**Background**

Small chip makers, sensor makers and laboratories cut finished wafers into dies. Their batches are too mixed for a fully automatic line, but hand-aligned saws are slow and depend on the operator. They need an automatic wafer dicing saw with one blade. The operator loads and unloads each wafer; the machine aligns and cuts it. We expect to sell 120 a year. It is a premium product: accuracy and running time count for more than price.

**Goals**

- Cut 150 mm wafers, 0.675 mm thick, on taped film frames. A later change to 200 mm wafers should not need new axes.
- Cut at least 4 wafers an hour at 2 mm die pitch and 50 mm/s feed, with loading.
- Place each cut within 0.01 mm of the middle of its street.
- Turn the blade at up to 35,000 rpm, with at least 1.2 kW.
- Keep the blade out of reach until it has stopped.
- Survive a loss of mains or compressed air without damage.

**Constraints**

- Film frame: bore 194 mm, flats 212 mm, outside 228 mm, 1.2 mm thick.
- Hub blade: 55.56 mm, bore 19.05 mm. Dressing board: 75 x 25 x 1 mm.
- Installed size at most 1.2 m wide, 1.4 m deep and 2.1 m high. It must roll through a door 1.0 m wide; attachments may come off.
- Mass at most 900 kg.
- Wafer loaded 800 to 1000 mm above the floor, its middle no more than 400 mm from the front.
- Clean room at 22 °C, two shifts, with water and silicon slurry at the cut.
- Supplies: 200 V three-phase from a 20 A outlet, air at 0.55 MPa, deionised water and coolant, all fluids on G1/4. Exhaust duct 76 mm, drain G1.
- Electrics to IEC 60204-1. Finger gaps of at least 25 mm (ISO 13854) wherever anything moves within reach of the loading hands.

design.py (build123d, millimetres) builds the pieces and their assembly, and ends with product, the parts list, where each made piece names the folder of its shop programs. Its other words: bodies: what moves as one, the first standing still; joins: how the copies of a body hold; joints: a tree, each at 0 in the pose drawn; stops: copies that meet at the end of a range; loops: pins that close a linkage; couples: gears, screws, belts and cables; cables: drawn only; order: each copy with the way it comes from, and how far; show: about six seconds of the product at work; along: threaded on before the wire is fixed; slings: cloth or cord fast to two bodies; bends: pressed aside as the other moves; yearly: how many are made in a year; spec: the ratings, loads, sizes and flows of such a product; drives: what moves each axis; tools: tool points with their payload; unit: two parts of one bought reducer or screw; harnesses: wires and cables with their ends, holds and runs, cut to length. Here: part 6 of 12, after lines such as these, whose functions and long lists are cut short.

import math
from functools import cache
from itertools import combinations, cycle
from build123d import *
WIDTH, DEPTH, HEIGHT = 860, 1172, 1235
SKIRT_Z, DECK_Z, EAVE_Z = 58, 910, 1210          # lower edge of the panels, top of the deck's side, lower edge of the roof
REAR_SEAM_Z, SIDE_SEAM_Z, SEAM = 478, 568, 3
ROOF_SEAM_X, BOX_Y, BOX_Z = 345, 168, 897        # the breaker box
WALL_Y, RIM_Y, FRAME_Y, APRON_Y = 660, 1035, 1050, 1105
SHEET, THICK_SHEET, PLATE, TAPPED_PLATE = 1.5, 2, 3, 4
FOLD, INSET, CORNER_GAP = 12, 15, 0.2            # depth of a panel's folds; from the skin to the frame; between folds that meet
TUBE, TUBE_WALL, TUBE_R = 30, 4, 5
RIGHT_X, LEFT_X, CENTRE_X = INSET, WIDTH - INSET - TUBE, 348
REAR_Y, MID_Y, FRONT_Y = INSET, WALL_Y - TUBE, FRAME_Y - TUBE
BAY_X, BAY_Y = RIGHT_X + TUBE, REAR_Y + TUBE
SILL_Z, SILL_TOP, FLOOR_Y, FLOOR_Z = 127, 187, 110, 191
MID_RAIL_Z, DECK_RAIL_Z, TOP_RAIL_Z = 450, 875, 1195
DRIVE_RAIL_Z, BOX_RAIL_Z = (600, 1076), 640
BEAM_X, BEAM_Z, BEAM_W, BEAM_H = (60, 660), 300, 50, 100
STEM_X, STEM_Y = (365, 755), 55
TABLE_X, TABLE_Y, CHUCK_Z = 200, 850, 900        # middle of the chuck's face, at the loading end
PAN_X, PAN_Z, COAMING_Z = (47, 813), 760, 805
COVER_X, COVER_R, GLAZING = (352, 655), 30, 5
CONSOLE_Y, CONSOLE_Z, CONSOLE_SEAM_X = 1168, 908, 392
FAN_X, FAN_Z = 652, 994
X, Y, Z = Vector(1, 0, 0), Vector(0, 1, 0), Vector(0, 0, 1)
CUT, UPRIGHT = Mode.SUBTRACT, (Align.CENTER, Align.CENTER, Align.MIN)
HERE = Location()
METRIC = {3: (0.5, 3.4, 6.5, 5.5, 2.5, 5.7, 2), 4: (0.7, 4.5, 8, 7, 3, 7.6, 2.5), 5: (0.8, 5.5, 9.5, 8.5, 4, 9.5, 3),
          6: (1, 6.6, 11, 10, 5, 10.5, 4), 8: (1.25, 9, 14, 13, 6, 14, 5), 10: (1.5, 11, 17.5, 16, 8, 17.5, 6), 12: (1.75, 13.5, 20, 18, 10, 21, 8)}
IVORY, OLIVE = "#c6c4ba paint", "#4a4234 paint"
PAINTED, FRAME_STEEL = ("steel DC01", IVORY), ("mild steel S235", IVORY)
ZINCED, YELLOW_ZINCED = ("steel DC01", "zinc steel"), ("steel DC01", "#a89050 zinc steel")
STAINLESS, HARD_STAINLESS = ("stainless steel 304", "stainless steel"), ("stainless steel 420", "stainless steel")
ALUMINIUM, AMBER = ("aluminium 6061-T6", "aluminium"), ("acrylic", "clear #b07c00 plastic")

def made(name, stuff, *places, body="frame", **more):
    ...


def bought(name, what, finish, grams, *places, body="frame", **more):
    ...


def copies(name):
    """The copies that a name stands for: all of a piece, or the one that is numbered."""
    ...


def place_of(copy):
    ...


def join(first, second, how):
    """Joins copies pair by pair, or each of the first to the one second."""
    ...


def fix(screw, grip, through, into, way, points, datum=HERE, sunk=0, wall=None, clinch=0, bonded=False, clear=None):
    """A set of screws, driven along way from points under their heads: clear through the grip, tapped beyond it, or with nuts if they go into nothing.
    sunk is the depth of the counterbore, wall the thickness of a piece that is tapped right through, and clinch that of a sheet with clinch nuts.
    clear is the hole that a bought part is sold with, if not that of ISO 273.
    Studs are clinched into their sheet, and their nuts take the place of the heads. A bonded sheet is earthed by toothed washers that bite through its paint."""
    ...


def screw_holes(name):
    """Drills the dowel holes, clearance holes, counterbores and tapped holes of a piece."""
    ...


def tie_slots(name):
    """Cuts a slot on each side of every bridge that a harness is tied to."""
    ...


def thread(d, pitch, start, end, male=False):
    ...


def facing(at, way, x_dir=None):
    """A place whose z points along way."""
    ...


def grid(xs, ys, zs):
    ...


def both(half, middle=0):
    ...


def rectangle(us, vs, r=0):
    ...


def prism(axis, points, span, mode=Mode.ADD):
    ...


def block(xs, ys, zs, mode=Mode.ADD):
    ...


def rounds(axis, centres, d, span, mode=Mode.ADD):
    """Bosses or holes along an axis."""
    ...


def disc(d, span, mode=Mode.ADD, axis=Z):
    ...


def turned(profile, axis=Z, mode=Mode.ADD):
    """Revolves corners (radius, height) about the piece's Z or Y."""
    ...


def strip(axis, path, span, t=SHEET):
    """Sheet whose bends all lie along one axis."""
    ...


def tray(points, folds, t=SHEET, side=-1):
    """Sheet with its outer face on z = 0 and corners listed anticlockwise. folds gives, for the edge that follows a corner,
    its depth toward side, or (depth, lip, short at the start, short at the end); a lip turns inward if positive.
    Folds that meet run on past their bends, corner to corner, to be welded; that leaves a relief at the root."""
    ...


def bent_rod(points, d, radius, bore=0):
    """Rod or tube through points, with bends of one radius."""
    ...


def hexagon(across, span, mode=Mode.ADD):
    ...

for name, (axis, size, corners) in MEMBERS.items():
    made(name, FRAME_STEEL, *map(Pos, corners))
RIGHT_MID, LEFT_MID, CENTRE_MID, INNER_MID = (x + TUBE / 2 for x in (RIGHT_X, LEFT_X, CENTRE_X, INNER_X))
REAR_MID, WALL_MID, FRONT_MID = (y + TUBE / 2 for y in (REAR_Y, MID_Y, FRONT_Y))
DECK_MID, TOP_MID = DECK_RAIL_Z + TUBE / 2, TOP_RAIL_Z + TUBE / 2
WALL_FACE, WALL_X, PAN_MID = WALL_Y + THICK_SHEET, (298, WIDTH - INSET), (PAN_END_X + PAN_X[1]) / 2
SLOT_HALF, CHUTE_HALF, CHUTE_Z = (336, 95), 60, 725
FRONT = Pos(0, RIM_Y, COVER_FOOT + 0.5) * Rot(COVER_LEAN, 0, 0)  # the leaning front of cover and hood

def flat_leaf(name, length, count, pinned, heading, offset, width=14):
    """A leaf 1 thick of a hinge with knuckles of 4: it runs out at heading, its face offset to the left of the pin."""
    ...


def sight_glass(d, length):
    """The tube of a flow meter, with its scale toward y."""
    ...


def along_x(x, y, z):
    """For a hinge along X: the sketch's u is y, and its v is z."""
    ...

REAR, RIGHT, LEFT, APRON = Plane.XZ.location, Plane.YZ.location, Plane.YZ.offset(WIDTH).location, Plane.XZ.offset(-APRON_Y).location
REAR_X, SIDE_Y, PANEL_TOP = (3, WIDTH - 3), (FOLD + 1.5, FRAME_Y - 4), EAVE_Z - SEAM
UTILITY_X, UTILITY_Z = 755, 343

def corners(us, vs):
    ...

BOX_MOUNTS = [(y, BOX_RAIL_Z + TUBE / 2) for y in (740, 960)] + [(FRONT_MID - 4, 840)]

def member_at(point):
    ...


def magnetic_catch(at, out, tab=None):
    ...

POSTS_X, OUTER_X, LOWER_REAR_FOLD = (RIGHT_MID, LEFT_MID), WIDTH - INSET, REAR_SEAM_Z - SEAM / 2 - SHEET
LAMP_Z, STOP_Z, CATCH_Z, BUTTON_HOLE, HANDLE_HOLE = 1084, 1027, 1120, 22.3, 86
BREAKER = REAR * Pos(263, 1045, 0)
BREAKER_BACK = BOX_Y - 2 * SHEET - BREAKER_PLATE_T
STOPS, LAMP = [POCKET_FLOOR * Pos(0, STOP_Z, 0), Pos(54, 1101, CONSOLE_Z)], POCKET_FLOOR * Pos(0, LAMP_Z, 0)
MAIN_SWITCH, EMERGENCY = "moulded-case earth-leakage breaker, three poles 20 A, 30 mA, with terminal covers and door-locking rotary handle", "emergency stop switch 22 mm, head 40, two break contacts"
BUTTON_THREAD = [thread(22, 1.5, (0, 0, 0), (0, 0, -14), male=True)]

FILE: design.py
bought("Breaker knob", MAIN_SWITCH, "black plastic", 60, BREAKER, body="breaker knob")
bought("Earth bar", "brass earth bar, five ways for up to 6 mm2", "brass", 55, BREAKER * Pos(-62, -20, -BREAKER_BACK), material="brass C360")
bought("Escutcheon", "door plate 105 x 105 for a rotary handle", "black plastic", 40, BREAKER, body="breaker door")
bought("Stop switch", EMERGENCY, "black plastic", 40, *[at * Pos(0, 0, 1) for at in STOPS], body=["breaker door", "frame"], threads=BUTTON_THREAD)
bought("Stop button", EMERGENCY, "#e03038 plastic", 15, *[at * Pos(0, 0, 1) for at in STOPS], body=["rear button", "front button"])
bought("Legend ring", "emergency stop legend ring 58", "#e0c838 plastic", 3, *STOPS, body=["breaker door", "frame"])
PILOT_LAMP = "pilot lamp 22 mm, 200 V 1 W"
bought("Power lamp", PILOT_LAMP, "black plastic", 27, LAMP, body="breaker door", threads=BUTTON_THREAD)
bought("Lamp lens", PILOT_LAMP, "#b8b8b4 plastic", 3, LAMP, body="breaker door")
bought("Panel nut", "locking ring M22 x 1.5", "black plastic", 3, *[at * Pos(0, 0, -SHEET) for at in (LAMP, *STOPS)], body=["breaker door", "breaker door", "frame"],
       threads=[thread(22, 1.5, (0, 0, 0), (0, 0, -6))])
join("Breaker plate", "Breaker box", "weld")  # spot welds
join("Button pocket", "Breaker door", "weld")
join("Door leaf", "Breaker door", "weld")
fix("Button M3x6", SHEET, "Box side", "Breaker box", -Y, grid(15, BOX_Y, (940, 1160)), clinch=SHEET)
fix("Button M4x8", SHEET, "Box side", "Right rear post", Y, grid(RIGHT_MID, REAR_Y - SHEET, (940, 1160)), bonded=True)
fix("Button M4x8", SHEET, "Breaker box", "Centre post", X, grid(CENTRE_X - SHEET, REAR_MID, (960, 1160)))
fix("Button M4x8", 1, "Door hinge", "Centre post", Y, grid(CENTRE_MID - 2, INSET - 1, (935, 1130)))
fix("Button M4x10", 5.5, "Breaker", "Breaker plate", -Z, grid(both(25), both(70), 5.5 - BREAKER_BACK), BREAKER)
fix("Button M4x8", 4, "Earth bar", "Breaker plate", -Z, grid(0, both(31), 4), place_of("Earth bar-1"))
fix("Button M3x10", 4.5, "Escutcheon", "Breaker door", -Z, grid(41, both(41), 4.5), BREAKER, sunk=1.5, clinch=SHEET)
fix("Button M3x10", 4.5 + SHEET, ["Escutcheon", "Breaker door"], "Door hook", -Z, grid(-41, both(41), 4.5), BREAKER, sunk=1.5, clinch=SHEET)
DOOR_CATCH = magnetic_catch(Vector(RIGHT_MID, INSET, CATCH_Z), -Y)

# ---------------------------------------------------------------- console
CONSOLE_LOW, CONSOLE_KNEE, NOSE_R, LIP_Z = SIDE_SEAM_Z + 2, 628, 24, 868
FLAP_X, FLAP_Z, CONSOLE_AXIS = (55, 830), (643, 835), (CONSOLE_Y + 2.1, 640)
WINDOW_X, WINDOW_Z, RECESS_AT, RECESS = (470, 772), (695, 812), (342, 764), (196, 74)
GAUGE_LEDGE = (80, 655)  # width and height of the fold that carries the console's lines
GAUGE_Y, GAUGES, DISK_AT = 1135, [(x, 765) for x in range(520, 740, 70)], (342, 742)
DESK_BACK, KEY_COVER_X, KEY_COVER_BACK, KEY_RIM = RIM_Y + 2, (86, CONSOLE_SEAM_X - 1), 1046, 6
KEYS_X, KEYS_Y, KEY_TAIL, MEMBRANE_T = (94, 383), (1054, 1143), (240, 1100), 0.8
KEY, KEY_PITCH, FIRST_KEY, KEY_GAP = 15, (17, 18), (365, 1076), 5
KEY_GROUPS, CURSOR_GAPS = (range(4), range(4, 7), range(7, 12), range(12, 15)), grid((4, 6), (1, 3), 0)  # columns for figures, cursor, functions and axes


def make_console_front():
    with BuildPart() as p:
        strip(X, [(FRAME_Y + 4, CONSOLE_LOW), (APRON_Y, CONSOLE_LOW), (CONSOLE_Y, CONSOLE_KNEE), (CONSOLE_Y, 882)], (SHEET, WIDTH - SHEET))
        prism(Y, rectangle((FLAP_X[0] + 15, FLAP_X[1] - 15), (662, 825), 3), (CONSOLE_Y - SHEET, CONSOLE_Y), CUT)
        screw_holes("Console front")
    return p.part


@cache
def make_console_right_end():
    with BuildPart() as p:
        prism(X, [(FRAME_Y + 3, CONSOLE_LOW), (APRON_Y, CONSOLE_LOW), (CONSOLE_Y, CONSOLE_KNEE), (CONSOLE_Y, LIP_Z), (FRAME_Y + 3, LIP_Z)], (0, SHEET))
        strip(Z, [(0, FRAME_Y + 8), (0, FRAME_Y), (BAY_X - 3, FRAME_Y)], (CONSOLE_LOW + 4, LIP_Z))
        screw_holes("Console right end")
    return p.part


def make_console_left_end():
    with BuildPart() as p:
        add(make_console_right_end())
        mirror(about=Plane.YZ, mode=Mode.REPLACE)
    return p.part


def desk(span, back, over=0, t=SHEET):
    """The top of the console with its round nose; over lifts it clear of the sheet."""
    strip(X, [(CONSOLE_Y + over + t, LIP_Z), (CONSOLE_Y + over + t, CONSOLE_Z - SHEET + over + t, NOSE_R + over), (back, CONSOLE_Z - SHEET + over + t)], span, t)


def make_console_cheek():
    with BuildPart() as p:
        prism(X, [(FRAME_Y - 3, LIP_Z), (CONSOLE_Y, LIP_Z), (CONSOLE_Y, CONSOLE_Z - SHEET, NOSE_R), (FRAME_Y - 3, CONSOLE_Z - SHEET)], (0, SHEET))
    return p.part


def make_console_rail():
    """Ties the front posts, and bears the rear edge of the console's top."""
    with BuildPart() as p:
        strip(X, [(FRAME_Y + 15, CONSOLE_Z - SHEET), (FRAME_Y, CONSOLE_Z - SHEET), (FRAME_Y, LIP_Z + 2)], (INSET, OUTER_X), THICK_SHEET)
        screw_holes("Console rail")
    return p.part


def make_console_top():
    with BuildPart() as p:
        desk((CONSOLE_SEAM_X, WIDTH), DESK_BACK)
        screw_holes("Console top")
    return p.part


def make_key_panel():
    with BuildPart() as p:
        through = (CONSOLE_Z - SHEET, CONSOLE_Z)
        desk((0, CONSOLE_SEAM_X - 1), DESK_BACK)
        block((0, FOLD + 1), (DESK_BACK, SIDE_Y[1] + 0.5), through, CUT)  # round the side panel
        prism(Z, rectangle(both(20, KEY_TAIL[0]), both(6, KEY_TAIL[1]), 2), through, CUT)  # for the keypad's plug
        rounds(Z, [tuple(STOPS[1].position)[:2]], BUTTON_HOLE, through, CUT)
        screw_holes("Key panel")
    return p.part


def make_key_cover():
    with BuildPart() as p:
        desk(KEY_COVER_X, KEY_COVER_BACK, SHEET + PLATE, THICK_SHEET)
    return p.part


def make_key_cover_rim():
    """Keeps the cover clear of the keys."""
    (x0, x1), back, front = KEY_COVER_X, KEY_COVER_BACK, KEYS_Y[1]
    with BuildPart() as p:
        prism(Z, [(x0, back), (x1, back), (x1, front), (x1 - KEY_RIM, front), (x1 - KEY_RIM, back + KEY_RIM, 2), (x0 + KEY_RIM, back + KEY_RIM, 2), (x0 + KEY_RIM, front), (x0, front)], (0, PLATE))
    return p.part


def make_keypad():
    with BuildPart() as p:
        prism(Z, rectangle(KEYS_X, KEYS_Y, 2), (0, MEMBRANE_T))
        block(both(18, KEY_TAIL[0]), both(4, KEY_TAIL[1]), (-10, 0))  # plug
        with BuildSketch(Plane.XY.offset(MEMBRANE_T)):
            with Locations(*[(FIRST_KEY[0] - i * KEY_PITCH[0] - n * KEY_GAP, FIRST_KEY[1] + k * KEY_PITCH[1])
                             for n, columns in enumerate(KEY_GROUPS) for i in columns for k in range(4) if (i, k, 0) not in CURSOR_GAPS]):
                Rectangle(KEY, KEY)
        extrude(amount=1)
    return p.part


def make_console_hinge():
    return flat_leaf("Console hinge", 760, 19, True, 90, 1.1)


def make_console_leaf():
    return flat_leaf("Console leaf", 760, 19, False, 90, 0.1)


def make_console_door():
    with BuildPart() as p:
        through = (-THICK_SHEET, 0)
        prism(Y, rectangle(FLAP_X, FLAP_Z, 3), through)
        prism(Y, rectangle(WINDOW_X, WINDOW_Z, 2), through, CUT)
        prism(Y, rectangle(both(RECESS[0] / 2, RECESS_AT[0]), both(RECESS[1] / 2, RECESS_AT[1])), through, CUT)
    return p.part


def make_console_window():
    with BuildPart() as p:
        block((WINDOW_X[0] - 10, WINDOW_X[1] + 10), (-PLATE, 0), (WINDOW_Z[0] - 10, WINDOW_Z[1] + 10))
    return p.part


def make_door_recess():
    x, z = RECESS[0] / 2 - 0.1, RECESS[1] / 2 - 0.1
    with BuildPart() as p:
        prism(Y, rectangle(both(x + 8), both(z + 8), 2), (0, 1))
        block(both(x), (-16, 0), both(z))
        prism(Z, [(-x, -7), (x, -7), (x + 0.6, -THICK_SHEET), (-x - 0.6, -THICK_SHEET)], both(10))  # barbs
        block(both(x - 0.8), (-15.2, 1), both(z - 0.8), CUT)
    return p.part


def make_gauge_plate():
    with BuildPart() as p:
        strip(X, [(GAUGE_Y - GAUGE_LEDGE[0], GAUGE_LEDGE[1]), (GAUGE_Y, GAUGE_LEDGE[1]), (GAUGE_Y, 838), (CONSOLE_Y - SHEET, 838), (CONSOLE_Y - SHEET, 860)], (80, 800))
        for x, z in GAUGES:
            block(both(15.1, x), (GAUGE_Y - SHEET, GAUGE_Y), both(15.1, z), CUT)
        block(both(51.5, DISK_AT[0]), (GAUGE_Y - SHEET, GAUGE_Y), both(13.2, DISK_AT[1]), CUT)
        tie_slots("Gauge plate")
        screw_holes("Gauge plate")
    return p.part


def make_pressure_switch():
    with BuildPart() as p:
        block(both(15), (-26, 0), both(15))
        block(both(18), (0, 6), both(18))
        block(both(13), (5.5, 6), (0, 13), CUT)
        prism(Z, [(-15, -7), (15, -7), (15.6, -SHEET), (-15.6, -SHEET)], both(5))  # barbs
    return p.part


def make_disk_drive():
    with BuildPart() as p:
        block(both(51), (-130, 0), both(12.7))
        block(both(64), (0, 3), both(15))
        block(both(46), (-20, 3), (2, 6), CUT)
        screw_holes("Disk drive")
    return p.part


made("Console front", PAINTED, HERE)
made("Console right end", PAINTED, HERE)
made("Console left end", PAINTED, Pos(WIDTH, 0, 0))
made("Gauge plate", PAINTED, HERE)
made("Console top", STAINLESS, HERE)
made("Key panel", STAINLESS, HERE)
made("Console cheek", STAINLESS, HERE, Pos(WIDTH - SHEET, 0, 0))
made("Console rail", PAINTED, HERE)
made("Key cover", AMBER, HERE, body="key cover")
made("Key cover rim", AMBER, Pos(0, 0, CONSOLE_Z), body="key cover")
made("Console door", PAINTED, Pos(0, DEPTH, 0), body="console door")
made("Console window", ("acrylic", "clear #5a586a plastic"), Pos(0, DEPTH - THICK_SHEET, 0), body="console door")
bought("Door recess", "snap-in stainless flush pull 212 x 90", "stainless steel", 150, Pos(RECESS_AT[0], DEPTH, RECESS_AT[1]), body="console door")
bought("Keypad", "self-adhesive membrane keypad, 56 keys, 5 V", "#6a6c70 plastic", 50, Pos(0, 0, CONSOLE_Z), material="PET")
bought("Console hinge", "steel torque hinge 28 x 760, 2.5 N m, with a stop at 90 degrees", IVORY, 130, along_x(sum(FLAP_X) / 2, *CONSOLE_AXIS), material="steel DC01")
bought("Console leaf", "steel torque hinge 28 x 760, 2.5 N m, with a stop at 90 degrees", IVORY, 110, along_x(sum(FLAP_X) / 2, *CONSOLE_AXIS), body="console door", material="steel DC01")
bought("Pressure switch", "snap-in digital pressure switch 30 x 30, 24 V", "#34343a plastic", 45, *[Pos(x, GAUGE_Y, z) for x, z in GAUGES], material="ABS")
bought("Disk drive", "3.5 inch disk drive 5 V with panel bezel", "#34343a plastic", 420, Pos(DISK_AT[0], GAUGE_Y, DISK_AT[1]))
for piece in ("Console right end", "Console left end", "Gauge plate", "Console hinge"):
    join(piece, "Console front", "weld")
join("Console door", "Console leaf", "weld")
join("Keypad", "Key panel", "glue")
join("Console cheek-1", "Key panel", "weld")
join("Console cheek-2", "Console top", "weld")
join("Key cover rim", "Key cover", "glue")
join("Console window", "Console door", "glue")
join("Door recess", "Console door", "snap")
join("Pressure switch", "Gauge plate", "snap")
fix("Button M4x8", THICK_SHEET, "Console rail", ["Right front post", "Left front post"], -Y, grid(POSTS_X, FRAME_Y + THICK_SHEET, DECK_MID - 5))
fix("Button M4x8", SHEET, "Console right end", "Right front post", -Y, grid(RIGHT_MID, FRAME_Y + SHEET, (680, 800)), bonded=True)
fix("Button M4x8", SHEET, "Console left end", "Left front post", -Y, grid(LEFT_MID, FRAME_Y + SHEET, (680, 800)), bonded=True)
fix("Button M3x6", SHEET, "Console top", "Console front", -Y, grid((500, 780), CONSOLE_Y + SHEET, LIP_Z + 7), clinch=SHEET)
fix("Button M3x6", SHEET, "Key panel", "Console front", -Y, grid((50, 340), CONSOLE_Y + SHEET, LIP_Z + 7), clinch=SHEET)
fix("Button M3x6", 3, "Disk drive", "Gauge plate", -Y, grid(both(58), 3, 0), place_of("Disk drive-1"), clinch=SHEET)

# ---------------------------------------------------------------- scrap box, drawn from its lower rear corner at the cabinet
SCRAP, SCRAP_SIZE, SCRAP_BEVEL = Pos(WIDTH + 1, WALL_FACE, 550), (184, 423, 333), 10
DRAWER_X, DRAWER_Z, DRAWER_L, DRAIN_AT, DRAIN_D = (20, 160), (45, 190), 360, (125, 24), 33.25  # drain G1; the sill of the opening lies above its crown
DRAWER_MID, DRAWER_LAP, DRAWER_LIP, DRAWER_FOOT, RUNNER = sum(DRAWER_X) / 2, 8, 12, 5, (6, 45)
BASKET_H, BASKET_PLAY = 90, 0.5  # its rim runs under the edge of the opening, which keeps the front square on its seal
LID_GROOVE = (16, 3, 0.6)  # from the edge, wide, deep
SEAL_T, SEAL_GAP, CATCH_AT = 5, 3.2, 14  # the foam seal, free and squeezed
DRAIN_PITCH, DRAIN_BORE, DRAIN_STUB, DRAIN_THREAD, DRAIN_CHAMFER, DRAIN_FALL = 2.309, 27.3, 85, 18, 1.5, (-110, -130)


def make_scrap_box_shell():
    w, l, h = SCRAP_SIZE
    with BuildPart() as p:
        strip(Z, [(0, 0), (w - SCRAP_BEVEL, 0), (w, SCRAP_BEVEL), (w, l - SCRAP_BEVEL), (w - SCRAP_BEVEL, l), (0, l)], (0, h))
        prism(Y, rectangle(DRAWER_X, (DRAWER_Z[0], SHEET + RUNNER[1] + BASKET_H + BASKET_PLAY)), (l - SHEET, l), CUT)
        rounds(Y, [DRAIN_AT], DRAIN_D + 0.2, (0, SHEET), CUT)
        screw_holes("Scrap box shell")
    return p.part


def make_scrap_box_back():
    w, l, h = SCRAP_SIZE
    with BuildPart() as p:
        strip(Y, [(0, h + 14), (0, 0), (w - SHEET, 0)], (SHEET, l - SHEET))
        cut = SCRAP_BEVEL + 2.2
        prism(Z, [(w - cut, 0), (w, 0), (w, cut)], (0, SHEET), CUT)
        prism(Z, [(w, l - cut), (w, l), (w - cut, l)], (0, SHEET), CUT)
        block((0, SHEET), both(CHUTE_HALF + 1, TABLE_Y - WALL_FACE), [z - SCRAP.position.Z for z in (CHUTE_Z - 2, PAN_Z + 1)], CUT)
        screw_holes("Scrap box back")
    return p.part


def make_box_spacer():
    with BuildPart() as p:
        disc(16, (0, INSET + 1))
        screw_holes("Box spacer")
    return p.part

def make_drawer_runner():
    with BuildPart() as p:
        block(both(RUNNER[0] / 2), (-DRAWER_L, 0), (0, RUNNER[1]))
    return p.part


def make_scrap_lid():
    (w, l, _), (inset, wide, deep) = SCRAP_SIZE, LID_GROOVE
    with BuildPart() as p:
        prism(Z, [(2, -2), (w - SCRAP_BEVEL, -2), (w + 2, SCRAP_BEVEL), (w + 2, l - SCRAP_BEVEL), (w - SCRAP_BEVEL, l + 2), (2, l + 2)], (0, GLAZING))
        prism(Z, rectangle((2, w - 2), (2, l - 2), 20), (-3, 0))
        with BuildSketch(Plane.XY.offset(GLAZING)):
            with Locations((w / 2, l / 2)):
                RectangleRounded(w - 2 * inset + wide, l - 2 * inset + wide, wide / 2)
                Rectangle(w - 2 * inset - wide, l - 2 * inset - wide, mode=CUT)
        extrude(amount=-deep, mode=CUT)
        rounds(Z, [(w / 2, l - inset / 2)], METRIC[5][1], (-3, GLAZING), CUT)  # vent
        screw_holes("Scrap lid")
    return p.part


def make_scrap_basket():
    with BuildPart() as p:
        tray(corners((DRAWER_X[0] + 0.3, DRAWER_X[1] - 0.3), (-DRAWER_L, 0)), dict.fromkeys((0, 1, 3), BASKET_H), side=1)
        rounds(Z, [(DRAWER_MID + 20 * i, -30 * k) for i in range(-2, 3) for k in range(1, 12)], 3, (0, SHEET), CUT)
    return p.part


def make_drawer_front():
    top = DRAWER_Z[1] + DRAWER_LAP + 2 * THICK_SHEET
    with BuildPart() as p:
        strip(X, [(DRAWER_LIP, top), (0, top), (0, DRAWER_FOOT)], (DRAWER_X[0] - DRAWER_LAP, DRAWER_X[1] + DRAWER_LAP), THICK_SHEET)
        screw_holes("Drawer front")
    return p.part


def make_drawer_seal():
    with BuildPart() as p:
        prism(Y, rectangle(*[(low - DRAWER_LAP, high + DRAWER_LAP) for low, high in (DRAWER_X, DRAWER_Z)], 2), (-SEAL_T, 0))
        block(DRAWER_X, (-SEAL_T, 0), DRAWER_Z, CUT)
    return p.part


def make_drawer_catch():
    """Drawn from the top of the drawer's lip."""
    with BuildPart() as p:
        block(both(9), (0, 2), (6, 46))
        rounds(Y, [(0, CATCH_AT)], 5, (2, 8.1))
        rounds(Y, [(0, CATCH_AT)], 8, (8.1, 10))
        screw_holes("Drawer catch")
    return p.part


def make_catch_hook():
    reach = SEAL_GAP + DRAWER_LIP
    with BuildPart() as p:
        prism(X, [(2.05, 8), (8, 2), (reach, 2), (reach, -4), (reach + 3, -4), (reach + 3, 5), (8, 8), (8, 21), (20, 25, 2), (20, 32, 2), (2.05, 32)], both(6))
        chamfer(p.edges().filter_by(Axis.Z).filter_by(lambda edge: edge.center().Z < 0), 1.2)  # draws the drawer onto its seal
        rounds(Y, [(0, CATCH_AT)], 5.06, (2, 8), CUT)
    return p.part


def make_drain_stub():
    r, bore = DRAIN_D / 2, DRAIN_BORE / 2
    with BuildPart() as p:
        turned([(bore, 0), (r, 0), (r, DRAIN_STUB - DRAIN_CHAMFER), (r - DRAIN_CHAMFER, DRAIN_STUB), (bore, DRAIN_STUB)])
    return p.part


def make_drain_elbow():
    (y, z), end = DRAIN_FALL, SHEET - DRAIN_STUB
    with BuildPart() as p:
        bent_rod([(0, end + DRAIN_THREAD, 0), (0, y, 0), (0, y, -55)], 43, 23, bore=DRAIN_BORE)
        rounds(Z, [(0, y)], DRAIN_D, (z, -55))
        rounds(Z, [(0, y)], DRAIN_BORE, (z, -55), CUT)
        disc(DRAIN_D, (end, 0), CUT, Y)
    return p.part


def make_drain_coupling():
    with BuildPart() as p:
        turned([(DRAIN_D / 2, 20), (DRAIN_D / 2, 0), (13, 0), (13, -75), (18, -75), (18, -58), (31, -58, 3), (31, -38), (26, -38), (26, -22), (31, -22), (31, -2, 3), (22, -2), (22, 20)])
    return p.part


SCRAP_FRONT, SCRAP_TOP, DRAIN = SCRAP * Pos(0, SCRAP_SIZE[1], 0), SCRAP * Pos(0, 0, SCRAP_SIZE[2]), SCRAP * Pos(DRAIN_AT[0], 0, DRAIN_AT[1])
made("Scrap box shell", STAINLESS, SCRAP)
made("Scrap box back", STAINLESS, SCRAP)
made("Box spacer", STAINLESS, *[facing((OUTER_X, y, z), X) for y, z in BOX_MOUNTS])
made("Drawer runner", STAINLESS, *[SCRAP_FRONT * Pos(x, -2 * SHEET, SHEET) for x in both(55, DRAWER_MID)])
made("Scrap lid", ("PVC", "#8a8696 plastic"), SCRAP_TOP, body="lid")
made("Scrap basket", STAINLESS, SCRAP_FRONT * Pos(0, SEAL_GAP, SHEET + RUNNER[1]), body="drawer")
made("Drawer front", STAINLESS, SCRAP_FRONT * Pos(0, SEAL_GAP, 0), body="drawer")
made("Drawer seal", ("foam", "black rubber"), SCRAP_FRONT * Pos(0, SEAL_GAP, 0), body="drawer")
made("Drain stub", STAINLESS, DRAIN * facing((0, SHEET, 0), -Y), threads=[thread(DRAIN_D, DRAIN_PITCH, (0, 0, DRAIN_STUB), (0, 0, DRAIN_STUB - DRAIN_THREAD - 4), male=True)])
bought("Drain elbow", "PVC elbow with socket and long spigot G1", "#d8d4cc plastic", 130, DRAIN,
       threads=[thread(DRAIN_D, DRAIN_PITCH, (0, SHEET - DRAIN_STUB + DRAIN_THREAD, 0), (0, SHEET - DRAIN_STUB, 0)),
                thread(DRAIN_D, DRAIN_PITCH, (0, *DRAIN_FALL), (0, DRAIN_FALL[0], DRAIN_FALL[1] + 22), male=True)])
bought("Drain coupling", "PVC drain union, socket G1", "#3c3c42 plastic", 260, DRAIN * Pos(0, *DRAIN_FALL), threads=[thread(DRAIN_D, DRAIN_PITCH, (0, 0, 20), (0, 0, 0))])
CATCH, SPRING_CATCH = SCRAP_FRONT * Pos(DRAWER_MID, 0, DRAWER_Z[1] + DRAWER_LAP + 2 * THICK_SHEET), "stainless turn catch 18 x 50 with friction spring"
bought("Drawer catch", SPRING_CATCH, "stainless steel", 15, CATCH)
bought("Catch hook", SPRING_CATCH, "stainless steel", 10, CATCH, body="catch")
bought("Bow handle", "bow handle 100 mm, M5", "black plastic", 45, FRONT * facing((522, 0, 58), Y, X), SCRAP_TOP * facing((92, 200, GLAZING), Z, Y),
       SCRAP_FRONT * facing((DRAWER_MID, SEAL_GAP + THICK_SHEET, 164), Y, X), body=["cover", "lid", "drawer"])
for piece, other in (("Scrap box shell", "Scrap box back"), ("Drawer runner", "Scrap box back"), ("Drain stub", "Scrap box shell"), ("Drawer front", "Scrap basket")):
    join(piece, other, "weld")  # TIG
join("Drawer seal", "Drawer front", "glue")
for spacer in copies("Box spacer"):
    join(spacer, member_at(place_of(spacer).position - X), "weld")
fix("Button M6x10", SHEET, "Scrap box back", "Box spacer", -X, [(WIDTH + 1 + SHEET, y, z) for y, z in BOX_MOUNTS], wall=INSET + 1)
fix("Button M3x6", 2, "Drawer catch", "Scrap box shell", -Y, grid(both(5), 2, 40), place_of("Drawer catch-1"), clinch=SHEET)
for handle, (screw, grip, piece) in zip(copies("Bow handle"), (("Button M5x10", GLAZING, "Splash cover"), ("Cap M5x16", GLAZING + 3, "Scrap lid"), ("Button M5x10", THICK_SHEET, "Drawer front"))):
    fix(screw, grip, piece, handle, Z, grid(both(50), 0, -grip), place_of(handle))

# ---------------------------------------------------------------- fans
FAN_PLATE = REAR * Pos(0, 0, -BAY_Y)
COOLANT_AT, COOLANT_PORTS, COOLANT_PORT_L = (726, 866), (-42, 0, 42), 10
DRIVE_FANS, FAN_HOLES, GUARD_WIRE, COOLANT_TUBE_L = [(772, 1003), (772, 750)], {120: 105, 80: 71.5}, 1.6, 82


def fan(name, size, depth):
    with BuildPart() as p:
        prism(Z, rectangle(both(size / 2), both(size / 2), 5), (0, depth))
        disc(size - 4, (0, depth), CUT)
        disc(0.42 * size, (0, depth - 2))
        block(both(size / 2), both(2), (0, 3))
        block(both(2), both(size / 2), (0, 3))
        with Locations(*[Rot(0, 0, turn) * Pos(0.32 * size, 0, depth / 2 + 1) * Rot(40, 0, 0) for turn in range(0, 360, 72)]):
            Box(0.28 * size, 0.26 * size, 1.2)
        screw_holes(name)
    return p.part


def make_cabinet_fan():
    return fan("Cabinet fan", 120, 38)


def make_drive_fan():
    return fan("Drive fan", 80, 25)


def wire_guard(name, size, holes):
    reach, rings = holes / math.sqrt(2) - 2, range(size // 6, size // 2, 5)
    with BuildPart() as p:
        with Locations(*[Rot(0, 0, turn) * Pos(0, y, 0) for turn in range(45, 360, 90) for y in both(3)]):
            block((rings[0] - 2, reach), both(GUARD_WIRE / 2), (0, GUARD_WIRE))
        rounds(Z, corners(both(holes / 2), both(holes / 2)), 9, (0, GUARD_WIRE))
        with Locations((0, 0, 2)):
            for r in rings:
                Torus(r, GUARD_WIRE / 2)
        screw_holes(name)
    return p.part


def make_fan_guard():
    return wire_guard("Fan guard", 120, FAN_HOLES[120])


def make_drive_fan_guard():
    return wire_guard("Drive fan guard", 80, FAN_HOLES[80])


def make_fan_plate():
    with BuildPart() as p:
        through = (-THICK_SHEET, 0)
        prism(Z, [(706, 700), (OUTER_X - 2, 700), (OUTER_X - 2, 1057), (585, 1057), (585, 930), (706, 930, 5)], through)
        rounds(Z, [(FAN_X, FAN_Z)], 114, through, CUT)
        rounds(Z, DRIVE_FANS, 72, through, CUT)
        rounds(Z, [(COOLANT_AT[0], COOLANT_AT[1] + z) for z in COOLANT_PORTS], 12, through, CUT)
        tie_slots("Fan plate")
        screw_holes("Fan plate")
    return p.part


def make_fan_duct():
    with BuildPart() as p:
        strip(Z, [(40, 45), (-43, 45), (-43, -45), (40, -45)], (0, 28))
    return p.part


def make_coolant_meter():
    with BuildPart() as p:
        block(both(10), both(62), (0, 3))
        for ys in ((-52, -COOLANT_TUBE_L / 2), (COOLANT_TUBE_L / 2, 52)):
            prism(Y, [(-10, 3), (10, 3), (10, 24, 9.5), (-10, 24, 9.5)], ys)
        rounds(Z, [(0, v) for v in COOLANT_PORTS], 10, (-COOLANT_PORT_L, 0))  # two push-in ports and the lead's outlet, through the plate
        screw_holes("Coolant meter")
    return p.part


def make_coolant_tube():
    return sight_glass(19, COOLANT_TUBE_L)


FAN = FAN_PLATE * Pos(FAN_X, FAN_Z, 0)
made("Fan plate", YELLOW_ZINCED, FAN_PLATE)
made("Fan duct", YELLOW_ZINCED, *[FAN_PLATE * Pos(at) for at in DRIVE_FANS])
bought("Cabinet fan", "axial fan 120 x 38, 100 V 14 W", "aluminium", 550, FAN)
bought("Fan guard", "wire finger guard 120", "chrome", 45, FAN * Pos(0, 0, 38))
bought("Drive fan", "axial fan 80 x 25, 24 V 3 W", "black plastic", 90, *[FAN_PLATE * Pos(x, z, -THICK_SHEET - 25) for x, z in DRIVE_FANS])
bought("Drive fan guard", "wire finger guard 80", "chrome", 20, *[FAN_PLATE * Pos(at) for at in DRIVE_FANS])
COOLANT_METER = "water flow meter 0.5 to 5 l/min with reed switch"
bought("Coolant meter", COOLANT_METER, "stainless steel", 100, FAN_PLATE * Pos(COOLANT_AT))
bought("Coolant tube", COOLANT_METER, "clear", 20, place_of("Coolant meter-1") * facing((0, -COOLANT_TUBE_L / 2, 14), Y, -X))
join("Fan duct", "Fan plate", "weld")
fix("Button M4x8", THICK_SHEET, "Fan plate", "Left rear post", Z, grid(LEFT_MID, (720, 860, 1030), -THICK_SHEET), FAN_PLATE)
fix("Cap M4x45", 38 + GUARD_WIRE, ["Fan guard", "Cabinet fan"], "Fan plate", -Z, grid(*[both(FAN_HOLES[120] / 2)] * 2, 38 + GUARD_WIRE), FAN, clinch=THICK_SHEET)
fix("Button M4x8", 3, "Coolant meter", "Fan plate", -Z, grid(0, both(57), 3), place_of("Coolant meter-1"), clinch=THICK_SHEET)
for copy, guard in zip(copies("Drive fan"), copies("Drive fan guard")):
    fix("Button M4x35", GUARD_WIRE + THICK_SHEET + 25, [guard, "Fan plate", copy], [], -Z, grid(*[both(FAN_HOLES[80] / 2)] * 2, GUARD_WIRE), place_of(guard))

# ---------------------------------------------------------------- utility ports: from the top, pilot air, purge air, main air, cutting water, coolant in and out
PORT_X, PORT_ZS, PORT_D, PORT_PITCH, PORT_BAR = 779, range(305, 80, -44), 13.157, 1.337, 15  # G1/4
PORT_FACE = INSET - THICK_SHEET - PORT_BAR


def make_utility_plate():
    with BuildPart() as p:
        prism(Y, rectangle((UTILITY_X + 2, OUTER_X), (SKIRT_Z + 3, UTILITY_Z - 2), 2), (-THICK_SHEET, 0))
        rounds(Y, [(PORT_X, z) for z in PORT_ZS], 22, (-THICK_SHEET, 0), CUT)
        screw_holes("Utility plate")
    return p.part


def make_port_bar():
    with BuildPart() as p:
        block(both(20), (0, PORT_BAR), (SKIRT_Z + 4, UTILITY_Z - 4))
        rounds(Y, [(0, z) for z in PORT_ZS], PORT_D, (0, PORT_BAR), CUT)
        screw_holes("Port bar")
    return p.part


def make_straight_fitting():
    with BuildPart() as p:
        disc(PORT_D, (-7, 22))
        hexagon(17, (0, 8))
        disc(6, (-7, 22), CUT)
    return p.part


def make_main_fitting():
    with BuildPart() as p:
        disc(PORT_D, (-7, 0))
        hexagon(17, (0, 8))
        disc(16.5, (8, 22))
        disc(8, (-7, 4), CUT)
        disc(10, (4, 22), CUT)
    return p.part


def make_elbow_fitting():
    with BuildPart() as p:
        disc(PORT_D, (-7, 20))
        hexagon(19, (0, 8))
        prism(Z, rectangle(both(10), both(10), 4), (16, 38))
        rounds(X, [(0, 27)], 20, (-30, 0))
        disc(8, (-7, 27), CUT)
        rounds(X, [(0, 27)], 9, (-30, 5), CUT)
    return p.part


def make_air_elbow():
    with BuildPart() as p:
        turned([(0, -7), (PORT_D / 2, -7), (PORT_D / 2, 7), (9, 7), (9, 37, 4), (0, 37)])
        hexagon(17, (0, 7))
        rounds(X, [(0, 27)], 17, (-26, 0))
        rounds(X, [(0, 27)], 20, (-30, -26))  # release ring
        disc(8, (-7, 27), CUT)
        rounds(X, [(0, 27)], 9, (-30, 5), CUT)
    return p.part


PORTS, PORT_THREAD = [REAR * Pos(PORT_X, z, -PORT_FACE) for z in PORT_ZS], [thread(PORT_D, PORT_PITCH, (0, 0, 0), (0, 0, -7), male=True)]
made("Utility plate", PAINTED, Pos(0, INSET, 0))
made("Port bar", STAINLESS, Pos(PORT_X, PORT_FACE, 0), threads=[thread(PORT_D, PORT_PITCH, (0, 0, z), (0, PORT_BAR, z)) for z in PORT_ZS])
INNER_PORTS = [facing((PORT_X, PORT_FACE + PORT_BAR, z), Y) for z in PORT_ZS]
bought("Straight fitting", "push-in fitting G1/4 for tube 6", "stainless steel", 22, *PORTS[:2], *INNER_PORTS[:2], *INNER_PORTS[4:], threads=PORT_THREAD)
bought("Main fitting", "push-in fitting G1/4 for tube 10", "stainless steel", 28, *INNER_PORTS[2:4], threads=PORT_THREAD)
bought("Elbow fitting", "swivel elbow G1/4 for hose 12", "stainless steel", 75, *PORTS[3:], threads=PORT_THREAD)
bought("Air elbow", "push-in swivel elbow G1/4 for tube 12", "black plastic", 35, PORTS[2] * Rot(0, 0, 240), threads=PORT_THREAD)
fix("Button M5x10", THICK_SHEET, "Utility plate", "Port bar", -Y, grid(PORT_X, INSET, (107, 283)))
fix("Button M4x8", THICK_SHEET, "Utility plate", "Left rear post", Y, grid(LEFT_MID, INSET - THICK_SHEET, (205, 325)))

# ---------------------------------------------------------------- mounting plates and wiring ducts
# Slots of the ducts, terminals, plugs and sockets all lie on the grid of the switchgear's modules
MODULE, DUCT_SLOTS, DUCT_W, DUCT_H, REAR_DUCT = 18, 26, 40, 40, (280, 30, 60)
POWER_H, CONTROL_H = 13, 29  # over a plate: the wires of 200 V and 100 V lie deep in a duct, those of 24 V above them
PLATE_Y, RAIL_Z, POWER_DUCTS, FLOOR_DUCTS = 339, 305, (-90, 90), (598, 644)
# The drive plate stands inboard on four stubs, so that drives and board face the opening of the rear left panel
STUB_L, STUB_W, DRIVE_STUBS = 80, 16, [(y, z + TUBE / 2) for y in (115, 570) for z in DRIVE_RAIL_Z]
SERVICE_Z, DRIVE_FACE, POWER_FACE = MID_RAIL_Z + TUBE + TAPPED_PLATE, LEFT_X - STUB_L, BEAM_X[1] + BEAM_W + TAPPED_PLATE
SHELF_WAYS = [(82, 88), (170, 200), (160, 590)]
TRAY_X, TRAY_Y, TRAY_ARM, TRAY_RAMP = (420, 612), 340, (760, 578), 30  # the loom tray; the end and the rear edge of its arm; the fall of its ramp
RISER_FACE, RISER_Y, RISER_Z = STEM_X[1] + 7, 556, (430, 595)
TIE_MOUNT, TIE_MOUNTS = "self-adhesive nylon mount for cable ties, with a screw hole", [(58, 45), (58, 136), (58, 215), (124, 45), (178, 72), (203, 45), (262, 38)]
POWER_PLATE = facing((POWER_FACE, PLATE_Y, RAIL_Z), X, Y)


def slot(number):
    """From the middle of a duct to one of its slots."""
    return (number - (DUCT_SLOTS - 1) / 2) * MODULE


def on_floor(number, y):
    return Pos(429 + slot(number), y, FLOOR_Z)


def on_drive_plate(number, z):
    return facing((DRIVE_FACE, PLATE_Y + slot(number), z), X, Y)


def make_power_plate():
    with BuildPart() as p:
        prism(Z, rectangle(both(DUCT_SLOTS * MODULE / 2 + 2), (POWER_DUCTS[0] - 20, POWER_DUCTS[1] + 20), 3), (-TAPPED_PLATE, 0))
        screw_holes("Power plate")
    return p.part
